**Driving simulator on a motion platform, for formula cars**

**Who and why**
- Driver academies and small race teams want drivers to feel grip, slides and kerbs without booking a track.
- Fixed-seat simulators teach the lap but not the catch.

**What the driver must feel**
- Surge and sway of at least ±400 mm, at 1.2 m/s and 0.4 g.
- Yaw of at least ±25°.
- Heave of at least ±60 mm; pitch and roll of at least ±4°.
- These are measured one at a time, from the centre.
- Steering torque up to 25 N m.

**Driver and safety**
- Driver up to 100 kg, in a six-point harness. The cockpit rim takes 1,000 N as he climbs in.
- If power fails, the cockpit stays up.
- Two-channel emergency stop within a belted driver's reach.

**Room**
- Indoor hall with a concrete floor and a wrap-round screen.
- The machine, at rest and in normal motion, stays within 3 m of its centre. Cables to the cabinet may pass beyond.
- Nothing rises above 2.1 m, or it shades the picture.
- No more than 2,000 kg without the driver.

**Must fit**
- 400 V three-phase supply, from a cabinet outside the machine.
- Customers' own steering wheels: six M5 on a 70 mm circle.

**Volume and cost**
- Six machines a year.
- Works cost under €200,000, without cabinet and screen.

**Who makes it**
- A general machine shop working in plate, bar and profile.
- Its mills take pieces up to 2 m long, and it cannot laminate carbon fibre.

## Design

**Long moves and quick moves pull apart**

The brief asks for 400 mm of slide and also for kerbs. One platform on six extending legs could do both. With legs at 45°, ±400 mm of surge asks a leg in line with it for about 800 × cos 45° = 570 mm of stroke, and the same long legs must then answer a kerb. I split the work. A lower stage gives surge, sway and yaw. An upper stage on top of it moves only the cockpit, in all six directions, over short travel.

For sizing I take 300 kg for the occupied cockpit and 1,300 kg for everything that the lower stage moves. Both are estimates.

**Three alike rails under a three-cornered box**

A cross gantry with a turntable needs three different layers, and its upper drives ride along. I use three identical belt-driven rails in a triangle, 900 mm from the centre, with every floor motor standing still. Each carriage holds a free pivot, and above it a free slide that points to a corner of the box. At six machines a year, that is eighteen copies of one module.

Pointing the driven rails outward like a star fails on space. A module is 3,140 mm long over its end housings, so even starting 100 mm from the centre it would reach 3.24 m. Laid as a pinwheel, the furthest motor corner is 2.25 m out.

The slides' ±450 mm set surge at ±450 mm and sway at 450 / cos 30° = 520 mm. Yaw of 25° needs 900 × tan 25° = 420 mm of the carriages' 600 mm.

**Driving 1.2 m/s over a long stroke**

A ball screw with 32 mm lead would turn at 2,250 rpm. Over ±600 mm of travel it has about 1.5 m free, and a 32 mm screw fixed at one end must then stay below about 1,900 rpm, or it may whip. Linear motors would do it, but they cost more than belts, and the cost limit speaks against them. A 75 mm toothed belt on a 32-tooth pulley moves 320 mm a turn, so 1.5 m/s is 281 rpm, or 1,406 rpm at the motor through a 5:1 gearbox. The motor's 50 N m peak gives 50 × 5 / 0.0509 = 4.9 kN; I count on 4.5 kN after losses.

Sway without yaw is the weakest direction: 4.5 + 2 × 2.25 × 0.5 = 6.75 kN, or 0.53 g on 1,300 kg.

In surge the box can reach 1.5 / cos 30° = 1.73 m/s. A runaway then brings ½ × 1,300 × 1.73² + 7.8 kN × 0.1 m = 2.7 kJ. Hydraulic shock absorbers rated at 3.7 kJ take it in 100 mm, at 1.73² / 0.2 = 15 m/s², or about 1.5 g on average.

**A straight rail on a beam too long to mill**

The floor beam is a 2,880 mm aluminium extrusion, and the mills stop at 2 m. Both guide rails therefore sit on a separate 1,800 mm bar, milled in one setting and bedded in epoxy paste on the beam. The paste takes up the extrusion's bow and twist. The bar is long enough: 600 travel + 100 overrun + 192 to the end of the outer guide block = 892 of 900 mm.

**Lifting the cockpit without height**

Six struts of fixed length, 804 mm between balls, carry the cockpit at three nodes. Their feet ride on rockers that swing ±20° about upright shafts, flat under the deck. The same rockers on level shafts would sweep about 620 mm of height, where the box has 396 mm inside. The cockpit's top would rise from 1.86 m to about 2.08 m before any clearance, and the limit is 2.1 m.

With the foot 372 mm from its shaft, ±20° gives 73 mm up and 117 mm down. A 4° tilt lifts the outermost ball 55 mm. The motors stay in the box, so the struts weigh little.

Each motor drives its rocker by a belt from a 22-tooth capstan to a sector with the pitch radius of 220 teeth. That is 10:1 with no gearbox and no gear backlash. Rated torque is 245 N m, peak 735 N m. At the bottom of travel an even share of the cockpit asks about 200 N m; with the weight off centre I estimate 270 N m. That is above the rating, so an elastic cord pulls each rocker upward with 350 N at 0.29 m, about 100 N m.

The highest strut force comes at the top of travel, where the strut is steep: 735 N m over an effective lever of 0.138 m is 5.3 kN, and the cord adds about 0.5 kN. The M16 rod ends are rated at 23.2 kN. At ±20° in pure heave their balls lean about 14° of the 27° allowed. Combined moves can lean them further; the worst angle is still to be worked out.

**Plate box, formed skin**

The box is mostly 12 mm aluminium plate, laser cut and screwed into tapped edges. Its top and bottom weigh about 300 kg; the same plates in steel would weigh about 850 kg and break the mass limit. Each is made in three thirds, joined by straps, because the whole triangle is 3.27 m across.

The cockpit cannot be carbon. An aluminium frame of hoops, rails and ribs carries driver, pedals and harness, and vacuum-formed ABS halves are only the skin. Laser cutting and drilling jigs need no dies, which suits six a year. The ABS parts do need moulds and an outside former, and the beam an extrusion die. Rockers, clevises and nodes are milled from 7075 because the strut loads pass through them. Shafts are turned from 42CrMo4.

Motors, gearboxes, guides, bearings, belts, shock absorbers, encoders, pedals, wheel release and harness are bought. The steering motor drives the column directly, with 30 N m peak.

**Cables that move with the box**

The box's servo cables lie in a loose loop on the floor and rise to a bracket on one corner of the box. Energy chains feed the carriages' reading heads. Sensor leads on the struts have a hanging loop that pays out as a strut leans. Joint faces must be masked when anodised, so that the earth passes from plate to plate; the parts list doesn't say so yet.

**Building and reaching it again**

Floor plates are levelled on jack screws, anchored and grouted. Each hall's slab must first be checked for the M16 anchors, 100 mm deep. Rails follow, then pivots. The box is built with its motors and rockers, set on the pivots and closed. The six struts are screwed to their lower rod ends, and the fitted-out cockpit is lowered and bolted to them at its nodes.

A rocker motor comes down through an opening in the bottom plate. A rocker belt is changed through lidded holes in the deck. Either job cuts that rocker off from its brake, and the cockpit can sag or, when empty and near the top, be lifted by the cord. So before release it needs props to stand on from the deck, with their strength worked out, and that rocker's cord must be unhooked before the job. The nose bulkhead unscrews for the pedals, and the upper skin lifts off for seat and harness.

**Check against the brief**

- Surge and sway ±400 mm: met, 450 and 520 mm.
- 1.2 m/s: met, 1.5 m/s in the slower direction.
- 0.4 g: 0.53 g on the estimated 1,300 kg, or 0.47 g if that comes out 170 kg heavier; to be tested.
- Yaw ±25°: met, 33° at the carriages' limit.
- Heave ±60 mm: met, +73 and −117 mm.
- Pitch and roll ±4°: met, using 55 of 73 mm upward.
- Steering 25 N m: met at peak, 30 N m; the motor holds 12 N m continuously.
- 100 kg driver and 1,000 N on the rim: the drives hold the estimated load, 270 − 100 = 170 N m of 245 N m rated; the frame is to be load tested. The six-point harness is drawn, but its anchors' strength is still to be calculated.
- Power failure: each rocker's brake holds 45 × 10 = 450 N m against 270 N m; to be tested.
- Emergency stop: two channels, met. The button is 540 mm from the shoulder; the shortest driver must try it belted, and its panel moves back if he can't press it.
- Within 3 m: met. The cable bracket's end is 2.12 m out and moves at most 0.52 m.
- Below 2.1 m: met, 1.86 m at full heave.
- 2,000 kg: my budget was 1,600 kg, but the pieces add up to about 1,770 kg plus 20 kg of cable. Inside the limit, to be weighed.
- Supply and wheel pattern: met, ten 400 V motors fed from the cabinet, and six M5 on 70 mm.
- €200,000: not costed; suppliers' prices, tooling and shop hours must be added up before release.

Some weak spots stay open. The long travels cannot all be had at once, so the controller must keep the box inside the slides' range. With struts, rockers and belts counted, I estimate that the cockpit bounces at about 19 Hz, so sharper kerb detail is blurred. The buyer must say whether that will do; if not, the rocker belts must be wider. Belts and deck slots are open, so the room's door switch must be wired into the stop channels. The switch can't tell whether a helper is still inside, and screen and box can hide him from the door. The stop channels therefore need two resets before the machine is released: one behind it, pressed after a last look round, then one outside the shut door. The model doesn't yet have the door switch or these two resets, nor the props for the rocker jobs.

design.py (build123d, millimetres) builds the pieces and their assembly, and ends with product, the parts list, where each made piece names the folder of its shop programs. Part 1 of 6:

FILE: design.py
"""Formula driving simulator on a two-stage motion platform.

Three belt-driven floor rails carry a three-cornered box on pivots and radial rails (surge, sway, yaw).
Six belt-driven rockers in the box carry the cockpit on six struts (all six freedoms, short and fast).
"""
import functools
import math
from collections import defaultdict

from build123d import *


UP, DOWN, RIGHT, LEFT, AHEAD, BACK = (0, 0, 1), (0, 0, -1), (1, 0, 0), (-1, 0, 0), (0, 1, 0), (0, -1, 0)
ABOVE, BELOW = (Align.CENTER, Align.CENTER, Align.MIN), (Align.CENTER, Align.CENTER, Align.MAX)
BOTH = (1, -1)
TAN30, COS30 = math.tan(math.pi / 6), math.cos(math.pi / 6)

# ---------------------------------------------------------------- standard sizes
PITCH = {3: 0.5, 4: 0.7, 5: 0.8, 6: 1, 8: 1.25, 10: 1.5, 12: 1.75, 16: 2, 25: 1.5}
TAP_DRILL = {3: 2.5, 4: 3.3, 5: 4.2, 6: 5, 8: 6.8, 10: 8.5, 12: 10.2, 16: 14, 25: 23.5}
CLEARANCE = {3: 3.4, 4: 4.5, 5: 5.5, 6: 6.6, 8: 9, 10: 11, 12: 13.5}
COUNTERBORE = {4: 8, 5: 10, 6: 11, 8: 14, 10: 18, 12: 20}
SCREW_HEAD = {3: (5.5, 2.5), 4: (7, 3), 5: (8.5, 4), 6: (10, 5), 8: (13, 6), 10: (16, 8), 12: (18, 10)}  # ISO 4762: head, key
ANCHOR_HOLE, EARTH_SEAT = 18, 4  # M16 floor anchors, M6 earth studs
LEAD_IN, COUNTERSINK = 0.5, 2.24  # a countersink's diameter over its screw's
BEARING_6205 = (25, 52, 15)
BEARING_2208 = (40, 80, 28)
SEAT_6205 = BEARING_6205[1] - 0.02  # the middle of N7
SLIDING_6205, SLIDING_2208 = BEARING_6205[1] + 0.015, BEARING_2208[1] + 0.015  # the middle of H7
BELT_PITCH, BELT_BACK, BELT_LAND, TOOTH_HIGH, TOOTH_TIP, TOOTH_ROOT, BELT_PLAY = 10, 1.07, 0.93, 2.5, 5, 7.3, 0.06  # AT10
BELT_RIDE = BELT_LAND + TOOTH_HIGH  # from the pitch line to the tips of the teeth
RIDGE_FOOT, RIDGE_TOP, RIDGE_HIGH, CLAMPED_TEETH, BELT_SQUEEZE = 5, 2.6, 2.6, 16, 0.2  # an AT10 clamp plate
CLAMP_LONG, CLAMP_CHANNEL = CLAMPED_TEETH * BELT_PITCH, RIDGE_HIGH + BELT_LAND + BELT_BACK - BELT_SQUEEZE
RIDGES = [BELT_PITCH * (k + 0.5) - CLAMP_LONG / 2 for k in range(CLAMPED_TEETH)]
GUIDE_25 = dict(wide=23, high=22, waist=16.6, screw=6, sink=9, top=40, gap=5.5, block=48, long=84, steel=58, holes=35, deep=8)
GUIDE_35 = dict(wide=34, high=29, waist=25, screw=8, sink=12, top=48, gap=7.5, block=70, long=112, steel=80, holes=50, deep=12)
# The end stops take a runaway at full speed and thrust, 2.7 kJ at most, in 100 of overrun: about 2 g
SHOCK_D, SHOCK_LONG, SHOCK_STROKE, SHOCK_NOSE, SHOCK_ROD, SHOCK_BUTTON = 64, 350, 100, 130, 19, 44
SHOCK_FLANGE, SHOCK_SCREWS = (110, 76, 20), [(44, 0), (-44, 0)]
STRIKER, STRIKER_SEAT, STRIKER_HOLES = (80, 50, 62), 3, [(a * 25, b * 12) for a in BOTH for b in BOTH]  # let into a groove
MOTOR_FLANGE, MOTOR_SOCKET, FLOOR_MOTOR_MOUTH, ROCKER_MOTOR_MOUTH, STEERING_MOTOR_MOUTH = 12, 19, -180, -205, -180

# ---------------------------------------------------------------- floor rails: x along the beam, y outward
RAIL_RADIUS = 900  # centre of the triangle to the middle of a beam
FLOOR_TRAVEL = 600
FLOOR_PLATE = (170, 230, 15)
PLATE_ANCHORS, GUARD_ANCHOR, TETHER_ANCHORS = [(54, 81), (-54, -81)], (-24, 80), 300
JACK_SCREWS, JACK_LONG = [(73, 92), (-73, 92), (-73, -92), (73, -92)], 20  # they level a plate, which is then grouted
LOBE_X, LOBE_Y, LOBE_ANCHOR, LOBE_JACK = 185, -232, (158, -203), (110, -205)  # where a corner tie carries an end stop
PLATE_PITCH, FIRST_PLATE, TIE_X = 600, (-570, -570, -310), 1170
TOE_Y, TOE_LONG, TOE_HIGH = 78, 70, 17
BEAM_FROM, BEAM_TO, BEAM_HALF, BEAM_HIGH = -1285, 1595, 65, 110
BEAM_SHELF, BEAM_WEB, BEAM_INSIDE, BEAM_FOOT = 33, 12, 51.5, 8
FLOOR_BAR, BAR_BED, DRY_LANE, DATUM_RIDGE = (90, 10), 2, 8, 14  # a milled bar under both rails, on a bed of resin
BEAM_SLOTS, SLOT_FLOOR = (42, 68), 57
BEAM_Z = FLOOR_PLATE[2]
GUIDE_Z = BEAM_Z + BEAM_SHELF + BAR_BED + FLOOR_BAR[1]
GUIDE_Y, GUIDE_LONG, BLOCK_X, BLOCK_RIB, BLOCK_SINK = 26, 1800, 150, 4, 7.5
GREASE_PORT, GREASE_WAY, NIPPLE_THREAD = 36, 3, 7.5  # from the middle of a block to the port on its end cap
GUIDE_HOLES = [30 - GUIDE_LONG / 2 + 60 * k for k in range(GUIDE_LONG // 60)]
HOUSING_BACK, HOUSING_FRONT, HOUSING_HALF, HOUSING_RISE, POCKET_HALF = 60, 70, 68, 63, 46
AXLE_Z = BEAM_Z + HOUSING_RISE
DRIVE_X, IDLER_X = BEAM_TO + HOUSING_BACK, BEAM_FROM - HOUSING_BACK
END_SCREW_Y, END_SCREW_Z = 58, 38
COVER_SCREWS = [(x, y) for x in (-45, 55) for y in (-57, 57)]
CHEEK_SCREWS = [(x, y) for x in (-39, 39) for y in (-21, 21)]
FLANGE_SCREWS = 145  # bolt circle of gearbox, floor motor and steering motor
FLOOR_BELT_WIDE, PULLEY_TEETH, PULLEY_WIDE = 75, 32, 82
PULLEY_R = PULLEY_TEETH * BELT_PITCH / math.tau
DRUM_D, DRUM_FLANGE = 2 * round(PULLEY_R - BELT_RIDE, 1), 2.5
SHAFT_BODY, SHAFT_COLLAR, SHAFT_SHOULDER, SHAFT_END, PULLEY_KEY = 29.98, 38, 50, 109, 70
CAP_D, CAP_SPIGOT = 108, 2.8  # cap and coupling housing leave the bearings 0.4 of end float
COUPLING_Y, COUPLING_D, COUPLING_HUB, SPIDER_WIDE, JAW_ANGLE = 119, 65, 35, 20, 40  # jaw coupling of size 28
BELL_BORE, BELL_FLOOR = COUPLING_D + 5, 4
BELL_LONG, GEARBOX_LONG, ADAPTER_LONG, FLOOR_MOTOR_LONG, FLOOR_MOTOR_SIDE = 102, 75, 55, 250, 130
GEARBOX_Y = HOUSING_HALF + BELL_LONG
FLOOR_MOTOR_Y = GEARBOX_Y + GEARBOX_LONG + ADAPTER_LONG
GEAR_RATIO = 5
COLLAR_Y, COLLAR_BACK, COLLAR_SCREW = 542, 80, 58
GUARD, GUARD_Y, GUARD_FOOT_SCREWS = (135, 205, 12), 485, (25, 110)
CARRIAGE_Z = GUIDE_Z + GUIDE_25["top"]
BASE_THICK, LAND_HIGH, LAND_HALF, TABLE_GROOVE = 25.4, 31, 48, 3  # the base's two lands fit a groove under the table
TABLE_Z, TABLE_THICK, TABLE_HALF_X, TABLE_HALF_Y, TABLE_INSIDE = 122, 28, 126, 133, -150
CLAMP, CLAMP_X, CLAMP_SCREW_Y, BELT_CHANNEL = (CLAMP_LONG, 100, 14), 285, 44, FLOOR_BELT_WIDE + 1
TABLE_SCREWS = [(x, s * (LAND_HALF - 5)) for x in (-115, -72, -24, 24, 72, 115) for s in BOTH]
CLAMP_ROW = (-60, -20, 20, 60)
CLAMP_SCREWS = [(a * CLAMP_X + x, b * CLAMP_SCREW_Y) for a in BOTH for x in CLAMP_ROW for b in BOTH]
FLOOR_STOP, FLOOR_SHOCK_Y, FLOOR_SHOCK_Z = (140, 110, 116), -122, 88
FLOOR_STOP_HOLES = [(x, y) for x in (-28, 50) for y in (-38, 38)]
STOP_X = STRIKER[0] / 2 + FLOOR_TRAVEL + SHOCK_LONG + FLOOR_STOP[0] / 2
TAPE, TAPE_Z, HEAD, HEAD_SCREW = (10, 1.7), 104, (50, 20, 22.7), 12  # magnetic linear encoder, shimmed to a gap of 0.6
ARM_SCREW_X, ARM_SCREW_Z, ARM_Z, ARM_THICK, ARM_HALF, ARM_FOOT_HALF, ARM_NECK = 35, 136, 164, 4, 15, 50, 12
TRAY_Y, TRAY_FROM, TRAY, LOOP_Y, TIE_BASE = 260, -1480, (1280, 80, 35), 256, (20, 6)
TIE_MOUNT, MOUNT_FLOOR, MOUNT_SCREW = (22, 14, 9), 3, 9  # screwed cable mounts
COVER_LONG, COVER_GAP, COVER_POCKET, COVER_COUNT = 1000, 4, 310, 3
TRAY_SCREW_Y, CHAIN_FIXED, CHAIN_BEND, CHAIN, CHAIN_SCREW_Y, CHAIN_DROP = 107, -270, -660, (26, 20), 20, 8
CHAIN_STUDS = [(CHAIN_FIXED, LOOP_Y + s * CHAIN_SCREW_Y) for s in BOTH]

# ---------------------------------------------------------------- pivots and radial rails: y toward a corner
RING_BORE, RING_D, RING_HIGH, RING_TRACK, RING_INNER, RING_OUTER, RING_SINK, RING_SCREWS = 115, 240, 28, 178, 139, 217, 8.6, 12
RING_Z = TABLE_Z + TABLE_THICK - 3
FLANGE_Z, FLANGE_D, FLANGE_HIGH, FLANGE_SINK = RING_Z + RING_HIGH, RING_TRACK - 10, 12, 5.5
PIVOT_SPIGOT, PIVOT_SCREWS = 60, [(a * 42, b * 42) for a in BOTH for b in BOTH]
SADDLE_Z, SADDLE_HIGH, SADDLE_BLOCK_Y = FLANGE_Z + FLANGE_HIGH, 25, 135
HEAD_POST_X, HEAD_POST = 72, (25, 40, 43)
RADIAL_TRAVEL, PIVOT_SWING = 450, 35
RADIAL_FROM, RADIAL_TO, RAIL_BAR, RAIL_SHOULDER = 150, 1840, (50, 20), 3
RADIAL_HOLES = [180 + 80 * k for k in range(21)]
RADIAL_Z = SADDLE_Z + SADDLE_HIGH + GUIDE_35["top"]
RADIAL_STOP, RADIAL_SHOCK_X, RADIAL_SHOCK_DROP = (110, 120, 85), -95, 42
RADIAL_STOP_HOLES = [(x, y) for x in (-42, 42) for y in (25, 100)]
RADIAL_STOP_Y = STRIKER[0] / 2 + RADIAL_TRAVEL + SHOCK_NOSE + SHOCK_FLANGE[2]
TETHER_Y, TETHER_DISC, TETHER_POST_HIGH, TETHER_SCREWS, TETHER_EYE_Y = -880, (430, 15), 115, 122, 75

# ---------------------------------------------------------------- box
PLATE = 12
BOX_Z, DECK_Z = RADIAL_Z + RAIL_BAR[1], 700
WALL_Z = BOX_Z + PLATE
WALL_HIGH = DECK_Z - PLATE - WALL_Z
DECK_RADIUS, DECK_TIP, WALL_RADIUS, WALL_LONG, SEAM = 970, 60, 925, 1535, 0.25  # radii: centre to a side
WALL_INSIDE = WALL_RADIUS - PLATE
PORT_D, PORT_PITCH, WINDOW_TAPE = 200, 310, (12, 1)
PORT_Z = WALL_Z + WALL_HIGH / 2
WALL_SCREWS = [130 + 190 * k for k in range(8)]
JOINT_SCREWS_Z, CORNER_SCREW_X, BRACKET_SCREW_X, SHELF_SCREW_X = (385, 478, 571), 1505, 1400, 1070
RIB_X, RIB_FROM, RIB_SCREWS, RIB_END_Z = 47, 130, (170, 410, 650, 850), (330, 480, 660)
TIES, TIE_D = [(230, 335), (230, 645), (560, 645), (800, 335)], 25
STRAP_WIDE, STRAP_TO, STRAP_X, STRAP_ROWS = 80, 900, 22, [155 + 120 * k for k in range(7)]  # splices of the bottom and deck plates
YOKE_HALF, YOKE_Z, YOKE_THICK, YOKE_SCREWS = 90, (590, 684), 5, [(75, 605), (75, 660)]
MOTOR_DOOR, DRIVER_HOLE = ((1031, 1213), (756, 904)), 22  # along the wall, and out; a rocker motor is lowered through it
SPINE, SPINE_FROM, SPINE_WINDOW, POST_FROM, POST_TO = 15, 110, (70, 222), 1735, 1810
SPINE_SCREWS, SHELF_SCREWS = (160, 320, 480, 640, 900, 1530, 1715), (1040, 1130, 1220, 1300, 1450)
SPINE_MOUNTS, LIP_MOUNTS, DECK_MOUNTS = (1530, 1570), (300, 850), [(75, 1330), (50, 900), (145, 690), (140, 480)]
SHEAVE_Y, SHEAVE_Z, SHEAVE_R, SHEAVE_X, CORD_D = 890, 590, 55, 17, 14
SHEAVE_WINDOW = (37, SHEAVE_Z - 62, SHEAVE_Z + 68)  # half width, sill, top
TURN_Y, TURN_R, TURN_WIDE = 760, RIB_X - SHEAVE_X, 24.5  # the cord's guide pulley
TURN_Z = SHEAVE_Z + SHEAVE_R - 12
EYE_RISE = 18  # DIN 580 M8
BRACKET_FROM, BRACKET_TO, BRACKET_Z, BRACKET_HIGH, BRACKET_THICK = 1375, 1875, 365, 226, 4
BRACKET_COLUMNS = [1590 + 62 * k for k in range(5)]
SLOT_R, SLOT_ANGLE, SLOT_SWEEP, SLOT_WIDE, RIM_WIDE, RIM_THICK = 376, 19.5, 40, 126, 26, 6
HAND_HOLE, HAND_HOLES, LID_LAP, LID_THICK = (120, 240, 40), [(160, 1000), (252, 640)], 18, 4  # over a belt's two clamps
DECK_SENSOR_Y, DECK_EARTH, LIP_Y = 1650, (35, 1190), 956
DECK_SENSOR, NODE_SENSOR_SIZE, SENSOR_SOCKET = (56, 42), (30, 24), 9
HUB_Y, HUB, HUB_FIXINGS = 400, (120, 44, 26), [(-14, -12), (14, -12)]  # sensor distributors
HUB_PORTS = {port: ((x, HUB_Y + 32 * way[1], DECK_Z + 14), way)
             for port, x, way in ((1, 45, AHEAD), (-1, -45, AHEAD), ("deck", -15, AHEAD), ("node", -70, LEFT), ("in", 45, BACK), ("out", -45, BACK))}

# ---------------------------------------------------------------- rocker drives
PIVOT, CAPSTAN = (64, 738), (166, 1372)
ROCKER_SWING = 20
ROCKER_Z, ROCKER_THICK, HUB_R, HUB_BORE, ROCKER_CORNER, CLEVIS_SEAT = 569, 50, 41.5, 50, 26, 5
ROCKER_MIDDLE, NECK_ANGLE, TAIL_ANGLE, TAIL_OFFSET, TAIL_END = 29, 13, 52, 28, 120  # the belt's tails run back along the sector's sides
TAIL_CLAMP, TAIL_CLAMP_AT, TAIL_SCREW_Y, TAIL_SEAT = (CLAMP_LONG, ROCKER_THICK, 10), 205, 20, BELT_LAND + RIDGE_HIGH
ROCKER_TOP, BELT_Z = ROCKER_Z + ROCKER_THICK, ROCKER_Z + ROCKER_THICK / 2
CLEVIS_Z = ROCKER_TOP - CLEVIS_SEAT
ROCKER_BELT_WIDE, ROCKER_BELT_LONG, CAPSTAN_TEETH, SECTOR_TEETH = 32, 2020, 22, 220  # 10 to 1
CAPSTAN_R, SECTOR_R = (teeth * BELT_PITCH / math.tau for teeth in (CAPSTAN_TEETH, SECTOR_TEETH))
ROLLER_WIDE, ROLLER_SINK, BACK_ROLLER_D, BACK_ROLLER_AT = 34, 16, 80, (392.5, 48.5)  # radius and angle from the pivot
TENSION_ROLLER_D, TENSION_ROLLER_Y, ROLLER_THROW, KEY_HOLE = 60, 430, 5, 42
FORK_THICK, FORK_BACK, FORK_DOWEL, PAD_D, PAD_HIGH, PAD_Y = 50, 82, (66, 42), 25, 8, 210
# A rocker's runaway at full speed and torque, 105 J, is taken in 4 degrees past its range: 30 of the cockpit's fall, at about 2 g
DAMPER_D, DAMPER_STROKE, DAMPER_BUTTON, DAMPER_ROD, DAMPER_SEAT, DAMPER_LONG = 25, 15, (20, 10), 8, (27, 67), 115
ROCKER_KEY, ROCKER_KEY_Z = 40, 592
FORK_Z = ROCKER_Z - FORK_THICK
PADS_Y, PAD_Z = (PIVOT[1] - PAD_Y, PIVOT[1] + PAD_Y), FORK_Z + FORK_THICK / 2
SHELF_Z, SHELF_THICK, SHELF_FROM, SHELF_TO, PILLAR, PILLAR_D = 550, 15, 1010, 1475, (335, 1085), 16
ROCKER_MOTOR_SIDE, ROCKER_MOTOR_LONG, ROCKER_MOTOR_SPIGOT, ROCKER_MOTOR_SCREWS, ROCKER_MOTOR_SHAFT = 142, 255, 130, 165, (32, 58)
CAPSTAN_WIDE, SPINDLE_TOP = 40, 720
CUP_D, CUP_HIGH, CUP_FLOOR, CUP_SPIGOT, CUP_SCREWS = 108, 40, 8, 40, 94  # rocker bearing housing
PRELOAD_SPRING = (66, 78, 4)  # as fitted; it takes up the box's tolerance and growth
SHAFT_Z = WALL_Z + CUP_FLOOR
UPPER_BEARING_Z = DECK_Z - PLATE - CUP_FLOOR - PRELOAD_SPRING[2] - BEARING_2208[2]
POST_D, POST_HIGH, POST_SCREWS, POST_SINK = 80, 90, 65, 51
ENCODER_D, ENCODER_HIGH, ENCODER_SCREWS, ENCODER_SOCKET = 60, 60, 69, (42, 22)

# ---------------------------------------------------------------- struts: x along a side of the box, y outward
STRUT_RADIUS, FOOT_X, FOOT_Z, NODE_X, NODE_Z = 795, 571, 652, 99, 1303
STRUT_LONG = math.hypot(FOOT_X - NODE_X, NODE_Z - FOOT_Z)
STRUT_D, STRUT_WALL, TUBE_LONG, PLUG_NOSE, PLUG_SPIGOT = 42, 2, 680, 18, 40
PLUG_FROM = (STRUT_LONG - TUBE_LONG) / 2 - PLUG_NOSE
BALL_D, BALL_WIDE, BALL_BORE, ROD_END_LONG, BALL_SWING = 28.58, 45, 12, 66, 27
EAR, CLEVIS_BASE, CLEVIS_TANG, CLEVIS_EYE_Y = 15, 14, 25, -82
FORK_GAP, STRUT_BUSH, BOLT_SEAT, STRUT_BOLT = BALL_WIDE + 1, (16, 17), 4, 65  # the bolt clamps the ball through a bush that slides in the near ear
CLEVIS_SCREWS = [(x, y) for x in (-18, 18) for y in (-60, -105)]

# ---------------------------------------------------------------- outriggers: z outward from the root plate, y up
NODE_BACK = 20
NODE_SEAT = STRUT_RADIUS - BALL_WIDE / 2 - NODE_BACK
NODE_SCREWS = [(x, y) for x in (-32, 32) for y in (-20, 20)]
OUTRIGGER_LONG, ROOT_HALF_WIDE, ROOT_HALF_HIGH, TANG_HALF, TIP_HALF_HIGH, TANG_LONG, PANEL = 222, 245, 185, 52, 35, 90, 3
ROOT_BOLT_X = 274
ROOT_BOLTS_Y = (190, 150, -150)
SPAR_X = TANG_HALF + PLATE / 2
SPAR_SCREWS, WEB_SCREWS = (-140, -50, 50, 140), (95, 145, 195)
TANG_SCREWS, TANG_DOWELS = [(along, up) for along in (-78, -38) for up in (-20, 20)], (-76, -16)
CLEAT, CLEAT_X, CLEAT_FOOT_SCREWS, CLEAT_FOOT_Y, CLEAT_SCREWS, CLEAT_SCREW_UP = (140, 35, 30), 142, (-40, 0, 40), 22, (-60, -20, 20, 60), 22
ROOT_WINDOW_D, ROOT_WINDOWS = 90, (290, 150)
PANEL_SCREWS, PANEL_ROW, PANEL_TAB, TAB_SCREWS = 5, (38, 178), 20, [(-7, 20), (-7, -20)]  # a side panel ends in a tab on the spar
ROOT_STRIP_X, ROOT_STRIP, ROOT_STRIP_SCREWS = 256, (16, 370, 6), (-160, -80, 0, 80, 160)
REAR_Y, SIDE_ROOT_X = -510, 375
SIDE_Y = NODE_SEAT / 2
BELLY_THICK, BELLY_SCREWS, BELLY_SCREW_Y, BELLY_FLOOR_SCREWS, BELLY_KNEE, BELLY_BEND = 3, (-240, 0, 240), -212, (-210, -130, 130, 210), (280, 1055), 4

# ---------------------------------------------------------------- cockpit
BOND, SEAM_BOND, TUB_WALL, TUB_SEAM, TUB_FLOOR, NOSE_Y = 0.1, 0.5, 4, 1300, 998, 1428
LAP, LAP_DRAFT, SKIN_PLAY, SKIN_END = 20, 1.2, 0.6, 2  # the upper half laps over the lower, and both slide on the end bulkheads
LAP_SCREWS_Y, TUB_NUT, SILL_SCREWS_Y = (-460, -210, 40, 740, 1060, 1390), (5, 5), (110, 560)  # the upper half unscrews, for work on seat and harness
TUB_ROWS = [  # y, half width at the seam, at the shoulder, shoulder height, crown height, half width of the floor, floor height
    (-610, 310, 298, 1680, 1783, 238, TUB_FLOOR),
    (-450, 310, 298, 1680, 1783, 238, TUB_FLOOR),
    (-330, 316, 300, 1676, 1779, 240, TUB_FLOOR),
    (-130, 346, 320, 1655, 1730, 250, TUB_FLOOR),
    (70, 368, 346, 1612, 1656, 260, TUB_FLOOR),
    (700, 368, 346, 1612, 1656, 260, TUB_FLOOR),
    (910, 322, 300, 1596, 1636, 226, 1030),
    (1150, 250, 232, 1564, 1600, 166, 1085),
    (1430, 205, 190, 1525, 1558, 130, 1112),
    (1540, 195, 181, 1512, 1544, 122, 1118),
]
OPENING = [(235, -318, 60), (235, 200, 600), (175, 560, 120)]
FRAME = 20
HOOP_HALF, HOOP_FOOT, INSERT_D = 345, TUB_FLOOR + TUB_WALL + 0.3, 24
MID_HOOP_Y, DASH_Y = SIDE_Y - ROOT_BOLT_X, SIDE_Y + ROOT_BOLT_X
HOOP_SCREWS_Z, DASH_SCREWS_Z, MID_SILL, MID_HAUNCH, DASH_SILL = (1230, 1330), (1145, 1195), 1095, 1121, 1060
HAUNCH_BLEND = 20
HEAD_Y, HEAD_SCREWS_Z = -326, (1430, 1490)
HATCH_Z, HATCH_SCREWS = 1520, [(-92, 14), (92, 14), (-42, 140), (42, 140)]
SEAT_Y, SEAT_Z, SEAT_SLOPE, SEAT_LONG, SEAT_HALF, SEAT_WALL = -300, 1520, 18, 970, 282, 4
SEAT_BACK, SEAT_BLEND = [(-35, 60), (130, -110), (560, -246), (690, -230), (1012, 60)], 150
SEAT_SCREW_X, SEAT_SCREWS, BUCKLE_Y, SHOULDER_X, SHOULDER_Z = 271, (60, 330, 600, 880), 600, 80, 1560
BELT_ANCHORS_X, BELT_ANCHOR_Z, BELT_SLOT_Y, WEBBING = (165, 45), 1045, 530, 50  # lap and crotch straps, under the hips
SEAT_RIBS_X, RIB_HEAD_Z, RIB_DASH_Z, RIB_FOOT = (-90, 0, 90), 1445, (1134, 1040), 1020
SILL_X, SILL_DEEP, SILL_HEAD_Z, SILL_DASH_Z = 247, 55, (1626, 1650), (1566, 1590)
HEADREST_Z, HEADREST_HIGH, PEG_X, PEG_Z, PEG_D, PEG_LONG = 1595, 90, 165, 1630, 16, 100
WHEEL_Y, WHEEL_Z, WHEEL_THICK, HUB_SCREWS, HUB_D, GRIP_OUT, GRIP_LONG = 440, 1560, 5, 70, 84, 120, 150  # 220 over the seat's thigh ramp at any angle
SHIFTER, PADDLE_PIVOT, PADDLE_SWING, WHEEL_BUTTONS, WHEEL_DISPLAY = 18, (60, 12), 8, [(a * 42, y) for a in BOTH for y in (50, -42)], (56, 18, 53)
RELEASE_LONG, COLUMN_LONG, COLUMN_PIN = 50, 128, 115
COLUMN_Y = WHEEL_Y + SHIFTER + RELEASE_LONG
STOP_BUTTON, STOP_PANEL, STOP_PANEL_SCREWS = (330, 1510), 3, [(-30, 75), (30, 75)]  # y and z under the right sill, 540 from the shoulder
CABLE_X, DASH_MOUNTS = 215, [(-200, 1560), (-295, 1440), (-295, 1300)]  # the cables keep out of the leg space
TRAY_Z, TRAY_HALF, TRAY_SCREWS = 1154, 125, (-45, 45)  # pedal tray
BEARER_X, BEARER_SCREWS, BEARER_NOSE_Z = 115, (720, 920, 1120, 1320), 1137
PEDAL_X, PEDAL_Y, PEDAL_PIVOT, PEDAL_SWING, PEDAL_SPRING_Z, PEDAL_SPRING = 65, 1130, 25, 12, 105, 100
PEDAL_SCREWS = [(x, y) for x in (-28, 28) for y in (-35, 170)]
PEDAL_SETTINGS = range(-75, 76, 25)  # for short and tall drivers
FEED_THROUGHS, FEED_OUT = {23: (-135, -400), 12: (-100, -400)}, 22
BOARD, BOARD_Z, BOARD_RISE = (90, 64, 1.6), 1590, 10
CABLE_BAR, CABLE_BAR_Z, CABLE_BAR_SCREWS, RAIL_MOUNT = (90, 25, 60), 1500, (-36, 36), (-200, 1142)  # the leads are tied down under their plugs
STOP_NETS = ["STOP_A1", "STOP_A2", "STOP_B1", "STOP_B2"]
BOARD_PLUGS = {"J1": (-20, -22, ["+24V", "GND", "THROTTLE", "BRAKE", *STOP_NETS]), "J3": (2, -22, STOP_NETS), "J2": (22, -22, ["+5V", "THROTTLE_RAW", "GND", "+5V", "BRAKE_RAW", "GND"])}
BOARD_SCREWS = [(x, y) for x in (-40, 40) for y in (-27, 27)]


# ================================================================ features
def at(x, y, z, way=UP, across=None):
    """A place whose z points along way."""
    return Plane((x, y, z), x_dir=across, z_dir=way).location


def polar(radius, angle, about=(0, 0)):
    return about[0] + radius * math.cos(math.radians(angle)), about[1] + radius * math.sin(math.radians(angle))


def circle_of(d, count, start=0, about=(0, 0)):
    return [polar(d / 2, start + 360 * k / count, about) for k in range(count)]


def square_of(side, about=(0, 0)):
    return [(about[0] + a * side / 2, about[1] + b * side / 2) for a in BOTH for b in BOTH]


def level(points, z, way=UP):
    return [at(x, y, z, way) for x, y in points]


def beside_wall(along, out, hand=1):
    """A point of a corner, given along its wall and out from the box's centre."""
    return hand * (COS30 * out - along / 2), out / 2 + COS30 * along


def mirrored(half):
    return half + [(-c[0], *c[1:]) for c in half[::-1]]


def outline(corners):
    """A sketch through corners (x, y), or (x, y, radius) where they are rounded."""
    if sum(a[0] * b[1] - b[0] * a[1] for a, b in zip(corners, corners[1:] + corners[:1])) < 0:
        corners = corners[::-1]
    ends = []
    for a, b, c in zip(corners[-1:] + corners[:-1], corners, corners[1:] + corners[:1]):
        p, r = Vector(*b[:2]), b[2] if len(b) > 2 else 0
        u, v = (Vector(*a[:2]) - p).normalized(), (Vector(*c[:2]) - p).normalized()
        half = math.radians(u.get_angle(v)) / 2
        ends.append((p + u * r / math.tan(half), p + (u + v).normalized() * (r / math.sin(half) - r), p + v * r / math.tan(half)) if r else (p,))
    with BuildSketch() as face:
        with BuildLine():
            for here, following in zip(ends, ends[1:] + ends[:1]):
                if len(here) == 3:
                    ThreePointArc(*here)
                Line(here[-1], following[0])
        make_face()
    return face.sketch


def oblong(x0, x1, y0, y1, radius=0):
    return outline([(x0, y0, radius), (x1, y0, radius), (x1, y1, radius), (x0, y1, radius)])


def half_section(steps):
    """The sketch that is revolved about z, from (diameter, z) corners."""
    return Plane.XZ * outline([(d / 2, *rest) for d, *rest in steps])


def band(line, thick):
    """The section of a folded strip: thick to the left of a line of corners (x, y, inside radius)."""
    near, far = [], []
    for k, corner in enumerate(line):
        p = Vector(*corner[:2])
        ways = [(Vector(*b[:2]) - Vector(*a[:2])).normalized() for a, b in zip(line[max(k - 1, 0):k + 1], line[max(k, 1):k + 2])]
        u, v = (Vector(-w.Y, w.X) for w in (ways[0], ways[-1]))
        q = p + (u + v) * thick / (1 + u.dot(v))
        r, leftward = corner[2] if len(corner) > 2 else 0, u.cross(v).Z > 0
        near.append((p.X, p.Y, r and r + thick * leftward))
        far.append((q.X, q.Y, r and r + thick * (not leftward)))
    return outline(near + far[::-1])


HOLE_TABLE = []  # kind, place, diameter and depth of each hole, as on a drawing


def drilled(places, d, depth, kind="drill"):
    HOLE_TABLE.extend((kind, place, d, depth) for place in places)
    with Locations(*places):
        Cylinder(d / 2, depth, align=BELOW, mode=Mode.SUBTRACT)


def reamed(places, d, depth):
    drilled(places, d, depth, "ream")


def screw_holes(places, m, depth, sink=0):
    drilled([place * Pos(0, 0, -sink) for place in places], CLEARANCE[m], depth - sink)
    if sink:
        drilled(places, COUNTERBORE[m], sink, "sink")


def countersunk(places, m, depth):
    """For ISO 10642."""
    HOLE_TABLE.extend(("countersunk", place, m, depth) for place in places)
    with Locations(*places):
        Cylinder(CLEARANCE[m] / 2, depth, align=BELOW, mode=Mode.SUBTRACT)
        Cone(m / 2, COUNTERSINK * m / 2, (COUNTERSINK - 1) * m / 2, align=BELOW, mode=Mode.SUBTRACT)


def tapped(places, m, depth, through=False):
    """Threads at their major diameter; a blind one is drilled three pitches deeper."""
    drilled(places, m, depth, "tap through" if through else "tap")
    if not through:
        drilled(places, TAP_DRILL[m], depth + 3 * PITCH[m], "core")


def keyseat(d, z, wide, long, deep):
    """DIN 6885 A, on the +x side of a shaft along z."""
    with BuildSketch(Plane.YZ.offset(d / 2 - deep)) as slot:
        with Locations((0, z)):
            SlotOverall(long, wide, rotation=90)
    extrude(slot.sketch, amount=deep + 1, mode=Mode.SUBTRACT)


def keyed_bore(d, wide, deep):
    with BuildSketch() as bore:
        Circle(d / 2)
        Rectangle(d / 2 + deep, wide, align=(Align.MIN, Align.CENTER))
    return bore.sketch


def belt_ridges(place, wide):
    """The teeth that a belt is clamped on, in a row along that place's x."""
    ridge = outline(mirrored([(RIDGE_FOOT / 2, 0), (RIDGE_TOP / 2, RIDGE_HIGH)]))
    with BuildSketch(Plane.XZ) as row:
        with Locations(*[(along, 0) for along in RIDGES]):
            add(ridge)
    extrude(place * row.sketch, amount=wide / 2, both=True)


def socket(mouth, d, long):
    """A round connector socket whose mouth lies at that place."""
    with Locations(mouth):
        Cylinder(d / 2, long, align=BELOW)


# ================================================================ belt courses
def belt_course(wheels):
    """Straights and arcs of a pitch line over wheels (x, y, radius; negative if clockwise), as (length, start, heading, radius)."""
    runs, course = [], []
    for (ax, ay, ar), (bx, by, br) in zip(wheels, wheels[1:]):
        apart = math.hypot(bx - ax, by - ay)
        heading = math.atan2(by - ay, bx - ax) - math.asin((br - ar) / apart)
        runs.append((math.sqrt(apart ** 2 - (br - ar) ** 2), (ax + ar * math.sin(heading), ay - ar * math.cos(heading)), heading, 0))
    for run, following, (x, y, r) in zip(runs, runs[1:], wheels[1:]):
        wrap = (math.copysign(1, r) * (following[2] - run[2])) % math.tau
        course += [run, (abs(r) * wrap, (x + r * math.sin(run[2]), y - r * math.cos(run[2])), run[2], r)]
    return course + runs[-1:]


def belt_point(course, along, inward=0):
    """The point so far along a course, and so far from it toward the teeth."""
    for stretch in course:
        if along <= stretch[0] or stretch is course[-1]:
            break
        along -= stretch[0]
    _, (x, y), heading, r = stretch
    if not r:
        return x + along * math.cos(heading) - inward * math.sin(heading), y + along * math.sin(heading) + inward * math.cos(heading)
    turned = heading + along / r
    return x - r * math.sin(heading) + (r - inward) * math.sin(turned), y + r * math.cos(heading) - (r - inward) * math.cos(turned)


def course_length(course):
    return sum(stretch[0] for stretch in course)


def tooth_places(course):
    return [BELT_PITCH * (k + 0.5) for k in range(round(course_length(course) / BELT_PITCH))]


def tooth_angle(course, centre):
    """Where the tooth nearest a pulley's centre stands on it."""
    x, y = min((belt_point(course, s) for s in tooth_places(course)), key=lambda p: math.dist(p, centre))
    return math.degrees(math.atan2(y - centre[1], x - centre[0]))


def course_edges(course, inward):
    """A course taken so far toward the teeth."""
    done = 0
    for long, _, _, r in course:
        start, middle, end = (belt_point(course, done + long * f, inward) for f in (0, 0.5, 1))
        ThreePointArc(start, middle, end) if r else Line(start, end)
        done += long


def belt_section(course):
    flank = [(-TOOTH_ROOT / 2, BELT_LAND), (-TOOTH_TIP / 2, BELT_RIDE), (TOOTH_TIP / 2, BELT_RIDE), (TOOTH_ROOT / 2, BELT_LAND)]
    teeth = [belt_point(course, s + a, h - BELT_PLAY) for s in tooth_places(course) for a, h in flank]
    with BuildLine() as back:
        course_edges(course, -BELT_BACK)
    if back.wire().is_closed:
        return Face(back.wire(), [Wire.make_polygon(teeth)])
    first, last = ([belt_point(course, s, h) for h in (-BELT_BACK, BELT_LAND - BELT_PLAY)] for s in (0, course_length(course)))
    return Face(Wire([*back.edges(), *Wire.make_polygon(first + teeth + last[::-1], close=False).edges()]))


def beside_tail(along, inward, end):
    """A point of the rocker, so far out along the first (-1) or last (1) tail of its belt, and so far from the pitch line toward the teeth."""
    heading = ROCKER_MIDDLE + end * TAIL_ANGLE
    return polar(TAIL_OFFSET + inward, heading - end * 90, polar(along, heading))


def sector_course(tension):
    """A rocker belt about its pivot: tail, corner and rim; the tension roller at that place, capstan and back roller; rim, corner and tail."""
    corner = ROCKER_CORNER + BELT_RIDE
    lean = math.asin((TAIL_OFFSET + corner) / (SECTOR_R - corner))
    reach, bend = (SECTOR_R - corner) * math.cos(lean), corner * (math.pi / 2 + lean)
    start, end = (math.radians(ROCKER_MIDDLE - s * TAIL_ANGLE) for s in BOTH)

    def rim(first, last):
        return SECTOR_R * (last - first), polar(SECTOR_R, math.degrees(first)), first + math.pi / 2, SECTOR_R

    loop = belt_course([(0, 0, SECTOR_R), (*tension, TENSION_ROLLER_D / 2 + BELT_RIDE), (CAPSTAN[0] - PIVOT[0], CAPSTAN[1] - PIVOT[1], CAPSTAN_R),
                        (*BACK_ROLLER, -BACK_ROLLER_D / 2 - BELT_BACK), (0, 0, SECTOR_R)])
    return [(reach - TAIL_END, beside_tail(TAIL_END, 0, -1), start, 0), (bend, beside_tail(reach, 0, -1), start, corner),
            rim(start + lean, (loop[0][2] - math.pi / 2) % math.tau), *loop, rim((loop[-1][2] - math.pi / 2) % math.tau, end - lean),
            (bend, polar(SECTOR_R, math.degrees(end - lean)), end - lean + math.pi / 2, corner), (reach - TAIL_END, beside_tail(reach, 0, 1), end + math.pi, 0)]


def tension_place():
    """The tension roller stands where the belt is taut, with its eccentric in the middle of its throw."""
    return min(((x / 20, TENSION_ROLLER_Y) for x in range(4800, 5600)), key=lambda p: abs(course_length(sector_course(p)) - ROCKER_BELT_LONG))


BACK_ROLLER = polar(*BACK_ROLLER_AT)
TENSION_ROLLER = tension_place()
ROLLERS = {"Back": (BACK_ROLLER, 0), "Tension": (TENSION_ROLLER, ROLLER_THROW)}
ROLLER_SCREWS = {name: (PIVOT[0] + x, PIVOT[1] + y + throw) for name, ((x, y), throw) in ROLLERS.items()}
FORK_SCREWS = [polar(108, 55), (62, 0)]
TAIL_PLACES = [at(*beside_tail(TAIL_CLAMP_AT, TAIL_SEAT, end), 0, polar(1, ROCKER_MIDDLE + end * (TAIL_ANGLE + 90)), polar(1, ROCKER_MIDDLE + end * TAIL_ANGLE)) for end in BOTH]
ROCKER_COURSE = sector_course(TENSION_ROLLER)
FLOOR_COURSE = belt_course([(0, PULLEY_R, 0), (IDLER_X, 0, PULLEY_R), (DRIVE_X, 0, PULLEY_R), (0, PULLEY_R, 0)])
FOOT = beside_wall(FOOT_X, STRUT_RADIUS)
CLEVIS_ON_ROCKER = Pos(FOOT[0] - PIVOT[0], FOOT[1] - PIVOT[1], CLEVIS_Z - BELT_Z) * Rot(0, 0, -60)


# ================================================================ bought parts of general use
def make_screw(m, long, low=False):
    """ISO 4762, or with the low head of DIN 7984."""
    head, key = SCREW_HEAD[m]
    high, key = (m - 3, key - 1) if low else (m, key)
    with BuildPart() as screw:
        revolve(half_section([(0, -long), (m, -long), (m, 0), (head, 0), (head, 0.9 * high), (0.9 * head, high), (0, high)]), Axis.Z)
        with BuildSketch(Plane.XY.offset(high)):
            RegularPolygon(key / 2, 6, major_radius=False)
        extrude(amount=-0.55 * high, mode=Mode.SUBTRACT)
    return screw.part


def make_countersunk_screw(m, long):
    with BuildPart() as screw:
        revolve(half_section([(0, -long), (m, -long), (m, (1 - COUNTERSINK) * m / 2), (COUNTERSINK * m, 0), (0, 0)]), Axis.Z)
        with BuildSketch():
            RegularPolygon(2.5, 6, major_radius=False)
        extrude(amount=-3.5, mode=Mode.SUBTRACT)
    return screw.part


def make_jack_screw():
    with BuildPart() as screw:
        revolve(half_section([(0, -JACK_LONG), (11, -JACK_LONG), (12, 0.5 - JACK_LONG), (12, 0), (0, 0)]), Axis.Z)
        with BuildSketch():
            RegularPolygon(3, 6, major_radius=False)
        extrude(amount=-8, mode=Mode.SUBTRACT)
    return screw.part


def make_ring(bore, outside, high):
    with BuildPart() as ring:
        Cylinder(outside / 2, high, align=ABOVE)
        Hole(bore / 2)
    return ring.part


def make_shoulder_screw(d, long, m, thread):
    """ISO 7379."""
    with BuildPart() as screw:
        revolve(half_section([(0, -long - thread), (m - 1, -long - thread), (m, 0.5 - long - thread), (m, -long), (d - 1, -long), (d - 0.03, 0.5 - long),
                              (d - 0.03, 0), (d + 6, 0), (d + 6, d - 3), (0, d - 3)]), Axis.Z)
        with BuildSketch(Plane.XY.offset(d - 3)):
            RegularPolygon(d / 4, 6, major_radius=False)
        extrude(amount=-4, mode=Mode.SUBTRACT)
    return screw.part


def hexagon(across, z, high):
    with BuildSketch(Plane.XY.offset(z)) as flats:
        RegularPolygon(across / 2, 6, major_radius=False)
    extrude(flats.sketch, amount=high)


def make_clinch_stud():
    with BuildPart() as stud:
        Cylinder(2, 12, align=ABOVE)
    return stud.part


def make_chain_nut():
    with BuildPart() as nut:
        hexagon(7, 0, 3.2)
        Cylinder(3.3, 5, align=ABOVE)
        Hole(2)
    return nut.part


def make_floor_anchor():
    """Stud, washer and nut; the wedge end, 100 deep in the concrete, is left off"""
    with BuildPart() as anchor:
        revolve(half_section([(0, -12), (16, -12), (16, 0), (30, 0), (30, 3), (16, 3), (16, 21), (14, 22), (0, 22)]), Axis.Z)
        hexagon(24, 3, 14.8)
    return anchor.part


def make_earth_stud():
    """With its collar and flange nut; the ring terminal lies between them."""
    with BuildPart() as stud:
        with Locations((0, 0, -10)):
            Cylinder(3, 23, align=ABOVE)
        hexagon(10, 0, EARTH_SEAT)
        hexagon(10, EARTH_SEAT + 2, 5)
    return stud.part


def make_eye_bolt():
    with BuildPart() as bolt:
        revolve(half_section([(0, -13), (8, -13), (8, 0), (20, 0), (20, 3), (13, 6), (0, 6)]), Axis.Z)
        with Locations(at(0, 0, EYE_RISE + 0.5, RIGHT)):
            Torus(14, 4)
    return bolt.part


def make_key(wide, high, long):
    with BuildPart() as key:
        with BuildSketch(Plane.YZ):
            SlotOverall(long, wide, rotation=90)
        extrude(amount=high)
    return key.part


def raceway(bore, outside, wide, play=0):
    d = bore + 0.32 * (outside - bore) + play
    return [(d, 0), (d, wide / 2 - 1), (d - 2, wide / 2), (d, wide / 2 + 1), (d, wide)]


def make_inner_ring(bore, outside, wide):
    with BuildPart() as ring:
        revolve(half_section([(bore, 0), *raceway(bore, outside, wide), (bore, wide)]), Axis.Z)
    return ring.part


def make_outer_ring(bore, outside, wide):
    with BuildPart() as ring:
        revolve(half_section([*raceway(bore, outside, wide, 0.3), (outside - 0.6, wide), (outside, wide - 0.3), (outside, 0.3), (outside - 0.6, 0)]), Axis.Z)
    return ring.part


def make_shock_absorber(flange_at):
    """Along z, with the face of its button at 0. The flange bears at flange_at behind it."""
    wide, high, thick = SHOCK_FLANGE
    with BuildPart() as body:
        revolve(half_section([(0, -SHOCK_LONG), (SHOCK_D, -SHOCK_LONG), (SHOCK_D, -SHOCK_NOSE - 2), (SHOCK_D - 4, -SHOCK_NOSE), (0, -SHOCK_NOSE)]), Axis.Z)
        extrude(Pos(0, 0, -flange_at) * oblong(-wide / 2, wide / 2, -high / 2, high / 2, 10), amount=thick)
        drilled([at(0, 0, -SHOCK_NOSE)], SHOCK_ROD + 0.05, SHOCK_STROKE + 60)
        screw_holes(level(SHOCK_SCREWS, thick - flange_at), 10, thick)
    return body.part


def make_shock_plunger():
    with BuildPart() as plunger:
        revolve(half_section([(0, -SHOCK_NOSE - 60), (SHOCK_ROD, -SHOCK_NOSE - 60), (SHOCK_ROD, -25), (SHOCK_BUTTON, -25), (SHOCK_BUTTON, 0, 3), (0, 0)]), Axis.Z)
    return plunger.part


def guide_section(size, play=0):
    w, n, h = size["wide"] / 2 + play, size["waist"] / 2 + play, size["high"]
    return Plane.YZ * outline(mirrored([(w, -play), (w, 0.45 * h), (n, 0.58 * h), (n, 0.68 * h), (w, 0.8 * h), (w, h + play)]))


def make_guide_rail(size, start, end, holes):
    with BuildPart() as rail:
        extrude(Pos(start, 0, 0) * guide_section(size), amount=end - start, dir=RIGHT)
        screw_holes([at(x, 0, size["high"]) for x in holes], size["screw"], size["high"], size["sink"])
    return rail.part


def make_guide_block(size, port=0):
    with BuildPart() as block:
        with Locations((0, 0, size["gap"])):
            Box(size["steel"], size["block"], size["top"] - size["gap"], align=ABOVE)
            Box(size["long"], size["block"] - 2, size["top"] - size["gap"] - 2, align=ABOVE)  # end caps and wipers
        extrude(guide_section(size, 0.05), amount=size["long"], both=True, mode=Mode.SUBTRACT)
        drilled(level(square_of(size["holes"]), size["top"]), size["screw"], size["deep"])
        if port:  # top grease adapter with its O-ring
            with Locations((port, 0, size["top"])):
                Cylinder(5, 2, align=BELOW)
            drilled([at(port, 0, size["top"])], 6, 4)
    return block.part


def make_grease_nipple():
    """DIN 71412 B, M6; its head leans toward +x."""
    with BuildPart() as nipple:
        Cylinder(3, 5.5, align=BELOW)
        hexagon(9, 0, 8)
        head = at(0, 0, 4.5, (1, 0, 1))
        revolve(head * half_section([(0, 0), (6, 0), (6, 5), (4.9, 7), (6.5, 9.5), (3.2, 12.5), (0, 12.5)]), Axis(head.position, Plane(head).z_dir))  # without its ball valve
    return nipple.part


def toothed_disc(teeth):
    r = teeth * BELT_PITCH / math.tau - BELT_LAND
    groove = outline([(r + 0.2, -3.9), (r + 0.2, 3.9), (r - TOOTH_HIGH - 0.1, 2.5), (r - TOOTH_HIGH - 0.1, -2.5)])
    with BuildSketch() as disc:
        Circle(r)
        with PolarLocations(0, teeth):
            add(groove, mode=Mode.SUBTRACT)
    return disc.sketch


def make_servo_case(side, long, spigot, bolts, m, mouth):
    """Flange on z = 0, the body below it; the rear housing holds brake and encoder, and carries an angled M23 socket."""
    with BuildPart() as case:
        extrude(oblong(-side / 2, side / 2, -side / 2, side / 2, 8), amount=-long)
        with BuildSketch(Plane.XY.offset(-MOTOR_FLANGE)):  # the corners are relieved for the screws
            with Locations(*square_of(2 * (bolts / math.sqrt(8) - m - 2) + 40)):
                RectangleRounded(40, 40, 9)
        extrude(amount=-long, mode=Mode.SUBTRACT)
        with BuildSketch(Plane.XY.offset(75 - long)):
            Rectangle(side, side)
            Rectangle(side - 3, side - 3, mode=Mode.SUBTRACT)
        extrude(amount=2, mode=Mode.SUBTRACT)
        Cylinder(spigot / 2 - 0.02, 3.5, align=ABOVE)
        with Locations((side / 2 + 16, 0, mouth - 30)):
            Box(34, 28, 28)
        socket(at(side / 2 + MOTOR_SOCKET, 0, mouth), 23, 16)
        revolve(half_section([(0, 4), (40.1, 4), (40.1, -25), (0.62 * side + 1, -25), (0.62 * side + 1, 70 - long), (30.1, 70 - long), (30.1, 20 - long), (0, 20 - long)]), Axis.Z, mode=Mode.SUBTRACT)
    return case.part


def make_servo_rotor(side, long, shaft, key=0, thread=0):
    d, out = shaft
    with BuildPart() as rotor:
        revolve(half_section([(0, out), (d - 2, out), (d, out - 1), (d, 4), (40, 4), (40, -25.1), (0.62 * side, -25.1), (0.62 * side, 70.1 - long), (30, 70.1 - long), (30, 21 - long), (0, 21 - long)]), Axis.Z)
        if key:
            with Locations((d / 2, 0, out / 2 + 2)):
                Box(6, key, out - 14)
        if thread:
            drilled([at(0, 0, out)], thread, 28)
    return rotor.part

def make_encoder_tape(long):
    with BuildPart() as tape:
        Box(long, *TAPE, align=ABOVE)
    return tape.part


def make_encoder_head():
    with BuildPart() as head:
        Box(*HEAD, align=ABOVE)
        socket(at(-HEAD[0] / 2 - 10, 0, 10, LEFT), 8, 10)
        screw_holes([at(s * HEAD_SCREW, 0, HEAD[2]) for s in BOTH], 4, HEAD[2], HEAD[2] - 4)
    return head.part


# ================================================================ floor rails
def make_floor_plate():
    long, wide, thick = FLOOR_PLATE
    with BuildPart() as plate:
        extrude(oblong(-long / 2, long / 2, -wide / 2, wide / 2, 8), amount=thick)
        drilled(level(PLATE_ANCHORS, thick), ANCHOR_HOLE, thick)
        tapped([at(0, s * TOE_Y, thick) for s in BOTH], 10, thick, through=True)
        tapped(level(JACK_SCREWS, thick), 12, thick, through=True)
        tapped([at(0, TRAY_SCREW_Y, thick)], 6, thick, through=True)
    return plate.part


def across_corner(points):
    """Points of a corner tie, mirrored from under one beam to under the next."""
    there = Pos(TIE_X, -RAIL_RADIUS) * Rot(0, 0, 120) * Pos(TIE_X, RAIL_RADIUS)
    return [(*tuple((there * Pos(-x, y)).position)[:2], *radius) for x, y, *radius in points]


TIE_ANCHORS = PLATE_ANCHORS + [LOBE_ANCHOR] + across_corner([LOBE_ANCHOR])
TIE_JACKS = JACK_SCREWS[:3] + [LOBE_JACK] + across_corner([JACK_SCREWS[2], LOBE_JACK])


def make_corner_tie():
    """A floor plate with an arm that reaches under the next beam, and carries both beams' end stops. The arm is."""
    long, wide, thick = FLOOR_PLATE
    lobe = [(long / 2, -BEAM_HALF, 8), (LOBE_X, -BEAM_HALF, 8), (LOBE_X, LOBE_Y, 20)]
    knee = (-long / 2, (TIE_X + long / 2) * TAN30 - RAIL_RADIUS, 20)
    stop = [(TIE_X - STOP_X - x, FLOOR_SHOCK_Y + y) for x, y in FLOOR_STOP_HOLES]
    with BuildPart() as tie:
        extrude(outline([(long / 2, wide / 2, 8), *lobe, *across_corner(lobe[::-1] + [(s * long / 2, BEAM_HALF - 5, 8) for s in BOTH]), knee, (-long / 2, wide / 2, 8)]), amount=thick)
        drilled(level(TIE_ANCHORS, thick), ANCHOR_HOLE, thick)
        tapped(level([(0, TOE_Y), (0, -TOE_Y), *across_corner([(0, -TOE_Y)])], thick), 10, thick, through=True)
        tapped(level(TIE_JACKS + stop + across_corner(stop), thick), 12, thick, through=True)
        tapped([at(0, TRAY_SCREW_Y, thick)], 6, thick, through=True)
    return tie.part


def make_toe_clamp():
    toe, face = SLOT_FLOOR + 1 - TOE_Y, BEAM_HALF + 1 - TOE_Y
    with BuildPart() as clamp:
        extrude(Plane.YZ * outline([(toe, BEAM_FOOT), (face, BEAM_FOOT), (face, 2), (12, 2), (12, 0), (20, 0), (20, TOE_HIGH), (toe, TOE_HIGH)]), amount=TOE_LONG / 2, both=True)
        screw_holes([at(0, 0, TOE_HIGH)], 10, TOE_HIGH)
    return clamp.part


def beam_section():
    """Toe groove and two T-slots a side, a trough for the guides, and a hollow for the belt's return."""
    side = [(BEAM_HALF, 0, 1), (BEAM_HALF, BEAM_FOOT), (SLOT_FLOOR, BEAM_FOOT), (SLOT_FLOOR, TOE_HIGH + 1), (BEAM_HALF, TOE_HIGH + 1)]
    for z in BEAM_SLOTS:
        half = [(BEAM_HALF, -4), (BEAM_HALF - 3, -4), (BEAM_HALF - 3, -8), (SLOT_FLOOR, -8)]
        side += [(y, z + up) for y, up in half] + [(y, z - up) for y, up in half[::-1]]
    side += [(BEAM_HALF, BEAM_HIGH, 3), (BEAM_INSIDE, BEAM_HIGH, 1), (BEAM_INSIDE, BEAM_SHELF, 2)]
    with BuildSketch() as section:
        add(outline(mirrored(side)))
        add(oblong(-49, 49, 7, BEAM_SHELF - BEAM_WEB, 4), mode=Mode.SUBTRACT)
    return section.sketch


def end_screws(x, way, z=0):
    return [at(x, a * END_SCREW_Y, z + b * END_SCREW_Z, way) for a in BOTH for b in BOTH]


GUIDE_SCREWS = [(x, s * GUIDE_Y) for x in GUIDE_HOLES for s in BOTH]
RAIL_DATUM = GUIDE_Y - GUIDE_25["wide"] / 2


def make_floor_beam():
    with BuildPart() as beam:
        extrude(Plane.YZ.offset(BEAM_FROM) * beam_section(), amount=BEAM_TO - BEAM_FROM, dir=RIGHT)
        tapped(level(GUIDE_SCREWS, BEAM_SHELF), 6, BEAM_WEB, through=True)
        tapped(end_screws(BEAM_FROM, LEFT, HOUSING_RISE) + end_screws(BEAM_TO, RIGHT, HOUSING_RISE), 8, 20)
    return beam.part


def make_floor_rail_bar():
    """Both rails' seats and the outer one's datum are milled in one setting, within 0.02 of each other."""
    # The beam itself is too long for the mill
    with BuildPart() as bar:
        Box(GUIDE_LONG, *FLOOR_BAR, align=BELOW)
        extrude(oblong(-GUIDE_LONG / 2, GUIDE_LONG / 2, RAIL_DATUM - DATUM_RIDGE, RAIL_DATUM), amount=RAIL_SHOULDER)
        screw_holes(level(GUIDE_SCREWS, 0), 6, FLOOR_BAR[1])
    return bar.part


def make_rail_bed():
    """It cures while the bar is clamped under a straightedge, and so takes up the extrusion's bow and twist. A dry lane keeps each row of threads clear."""
    with BuildPart() as bed:
        Box(GUIDE_LONG, FLOOR_BAR[0], BAR_BED, align=ABOVE)
        with Locations(*[(0, s * GUIDE_Y) for s in BOTH]):
            Box(2 * GUIDE_HOLES[-1] + DRY_LANE, DRY_LANE, BAR_BED, align=ABOVE, mode=Mode.SUBTRACT)
    return bed.part


def housing_blank():
    """Two cheeks and an end wall about the pulley's axis."""
    with BuildPart() as housing:
        extrude(oblong(-HOUSING_BACK, HOUSING_FRONT, -HOUSING_HALF, HOUSING_HALF, 2), amount=HOUSING_RISE, both=True)
        extrude(oblong(-2 * HOUSING_BACK, HOUSING_FRONT - 9, -POCKET_HALF, POCKET_HALF, 11), amount=HOUSING_RISE, both=True, mode=Mode.SUBTRACT)
        screw_holes(end_screws(HOUSING_FRONT, RIGHT), 8, HOUSING_BACK + HOUSING_FRONT, 76)
        tapped(level(COVER_SCREWS, HOUSING_RISE), 4, 10)
    return housing.part


def make_drive_housing():
    """The bearings' outer rings, whose load stands still, slide in H7 seats."""
    with BuildPart() as housing:
        add(housing_blank())
        for s in BOTH:
            cheek = at(0, s * HOUSING_HALF, 0, (0, s, 0), RIGHT)
            drilled([cheek], SLIDING_6205, HOUSING_HALF)
            tapped([cheek * p for p in level(CHEEK_SCREWS, 0)], 8, HOUSING_HALF - POCKET_HALF, through=True)
        mouths = housing.edges().filter_by(GeomType.CIRCLE).filter_by(lambda e: abs(e.radius - SLIDING_6205 / 2) < 0.01 and abs(e.arc_center.Y) > HOUSING_HALF - 1)
        chamfer(mouths, LEAD_IN)
    return housing.part


def make_idler_housing():
    with BuildPart() as housing:
        add(housing_blank())
        with BuildSketch(Plane.XZ):  # the axle slides here to tension the belt
            with Locations((2, 0)):
                SlotCenterToCenter(12, BEARING_6205[0] + 0.2)
        extrude(amount=HOUSING_HALF, both=True, mode=Mode.SUBTRACT)
        screw_holes([at(HOUSING_FRONT, s * END_SCREW_Y, 0, RIGHT) for s in BOTH], 8, HOUSING_FRONT - 10)
    return housing.part


def make_housing_cover():
    with BuildPart() as cover:
        extrude(oblong(-HOUSING_BACK, HOUSING_FRONT, -HOUSING_HALF, HOUSING_HALF, 2), amount=2)
        screw_holes(level(COVER_SCREWS, 2), 4, 2)
    return cover.part


def make_floor_pulley():
    with BuildPart() as pulley:
        extrude(toothed_disc(PULLEY_TEETH), amount=PULLEY_WIDE / 2 - 2, both=True)
        with Locations(*[(0, 0, s * (PULLEY_WIDE / 2 - 1)) for s in BOTH]):
            Cylinder(PULLEY_R + 3, 2)
        extrude(keyed_bore(30, 8, 3.3), amount=PULLEY_WIDE, both=True, mode=Mode.SUBTRACT)
    return pulley.part
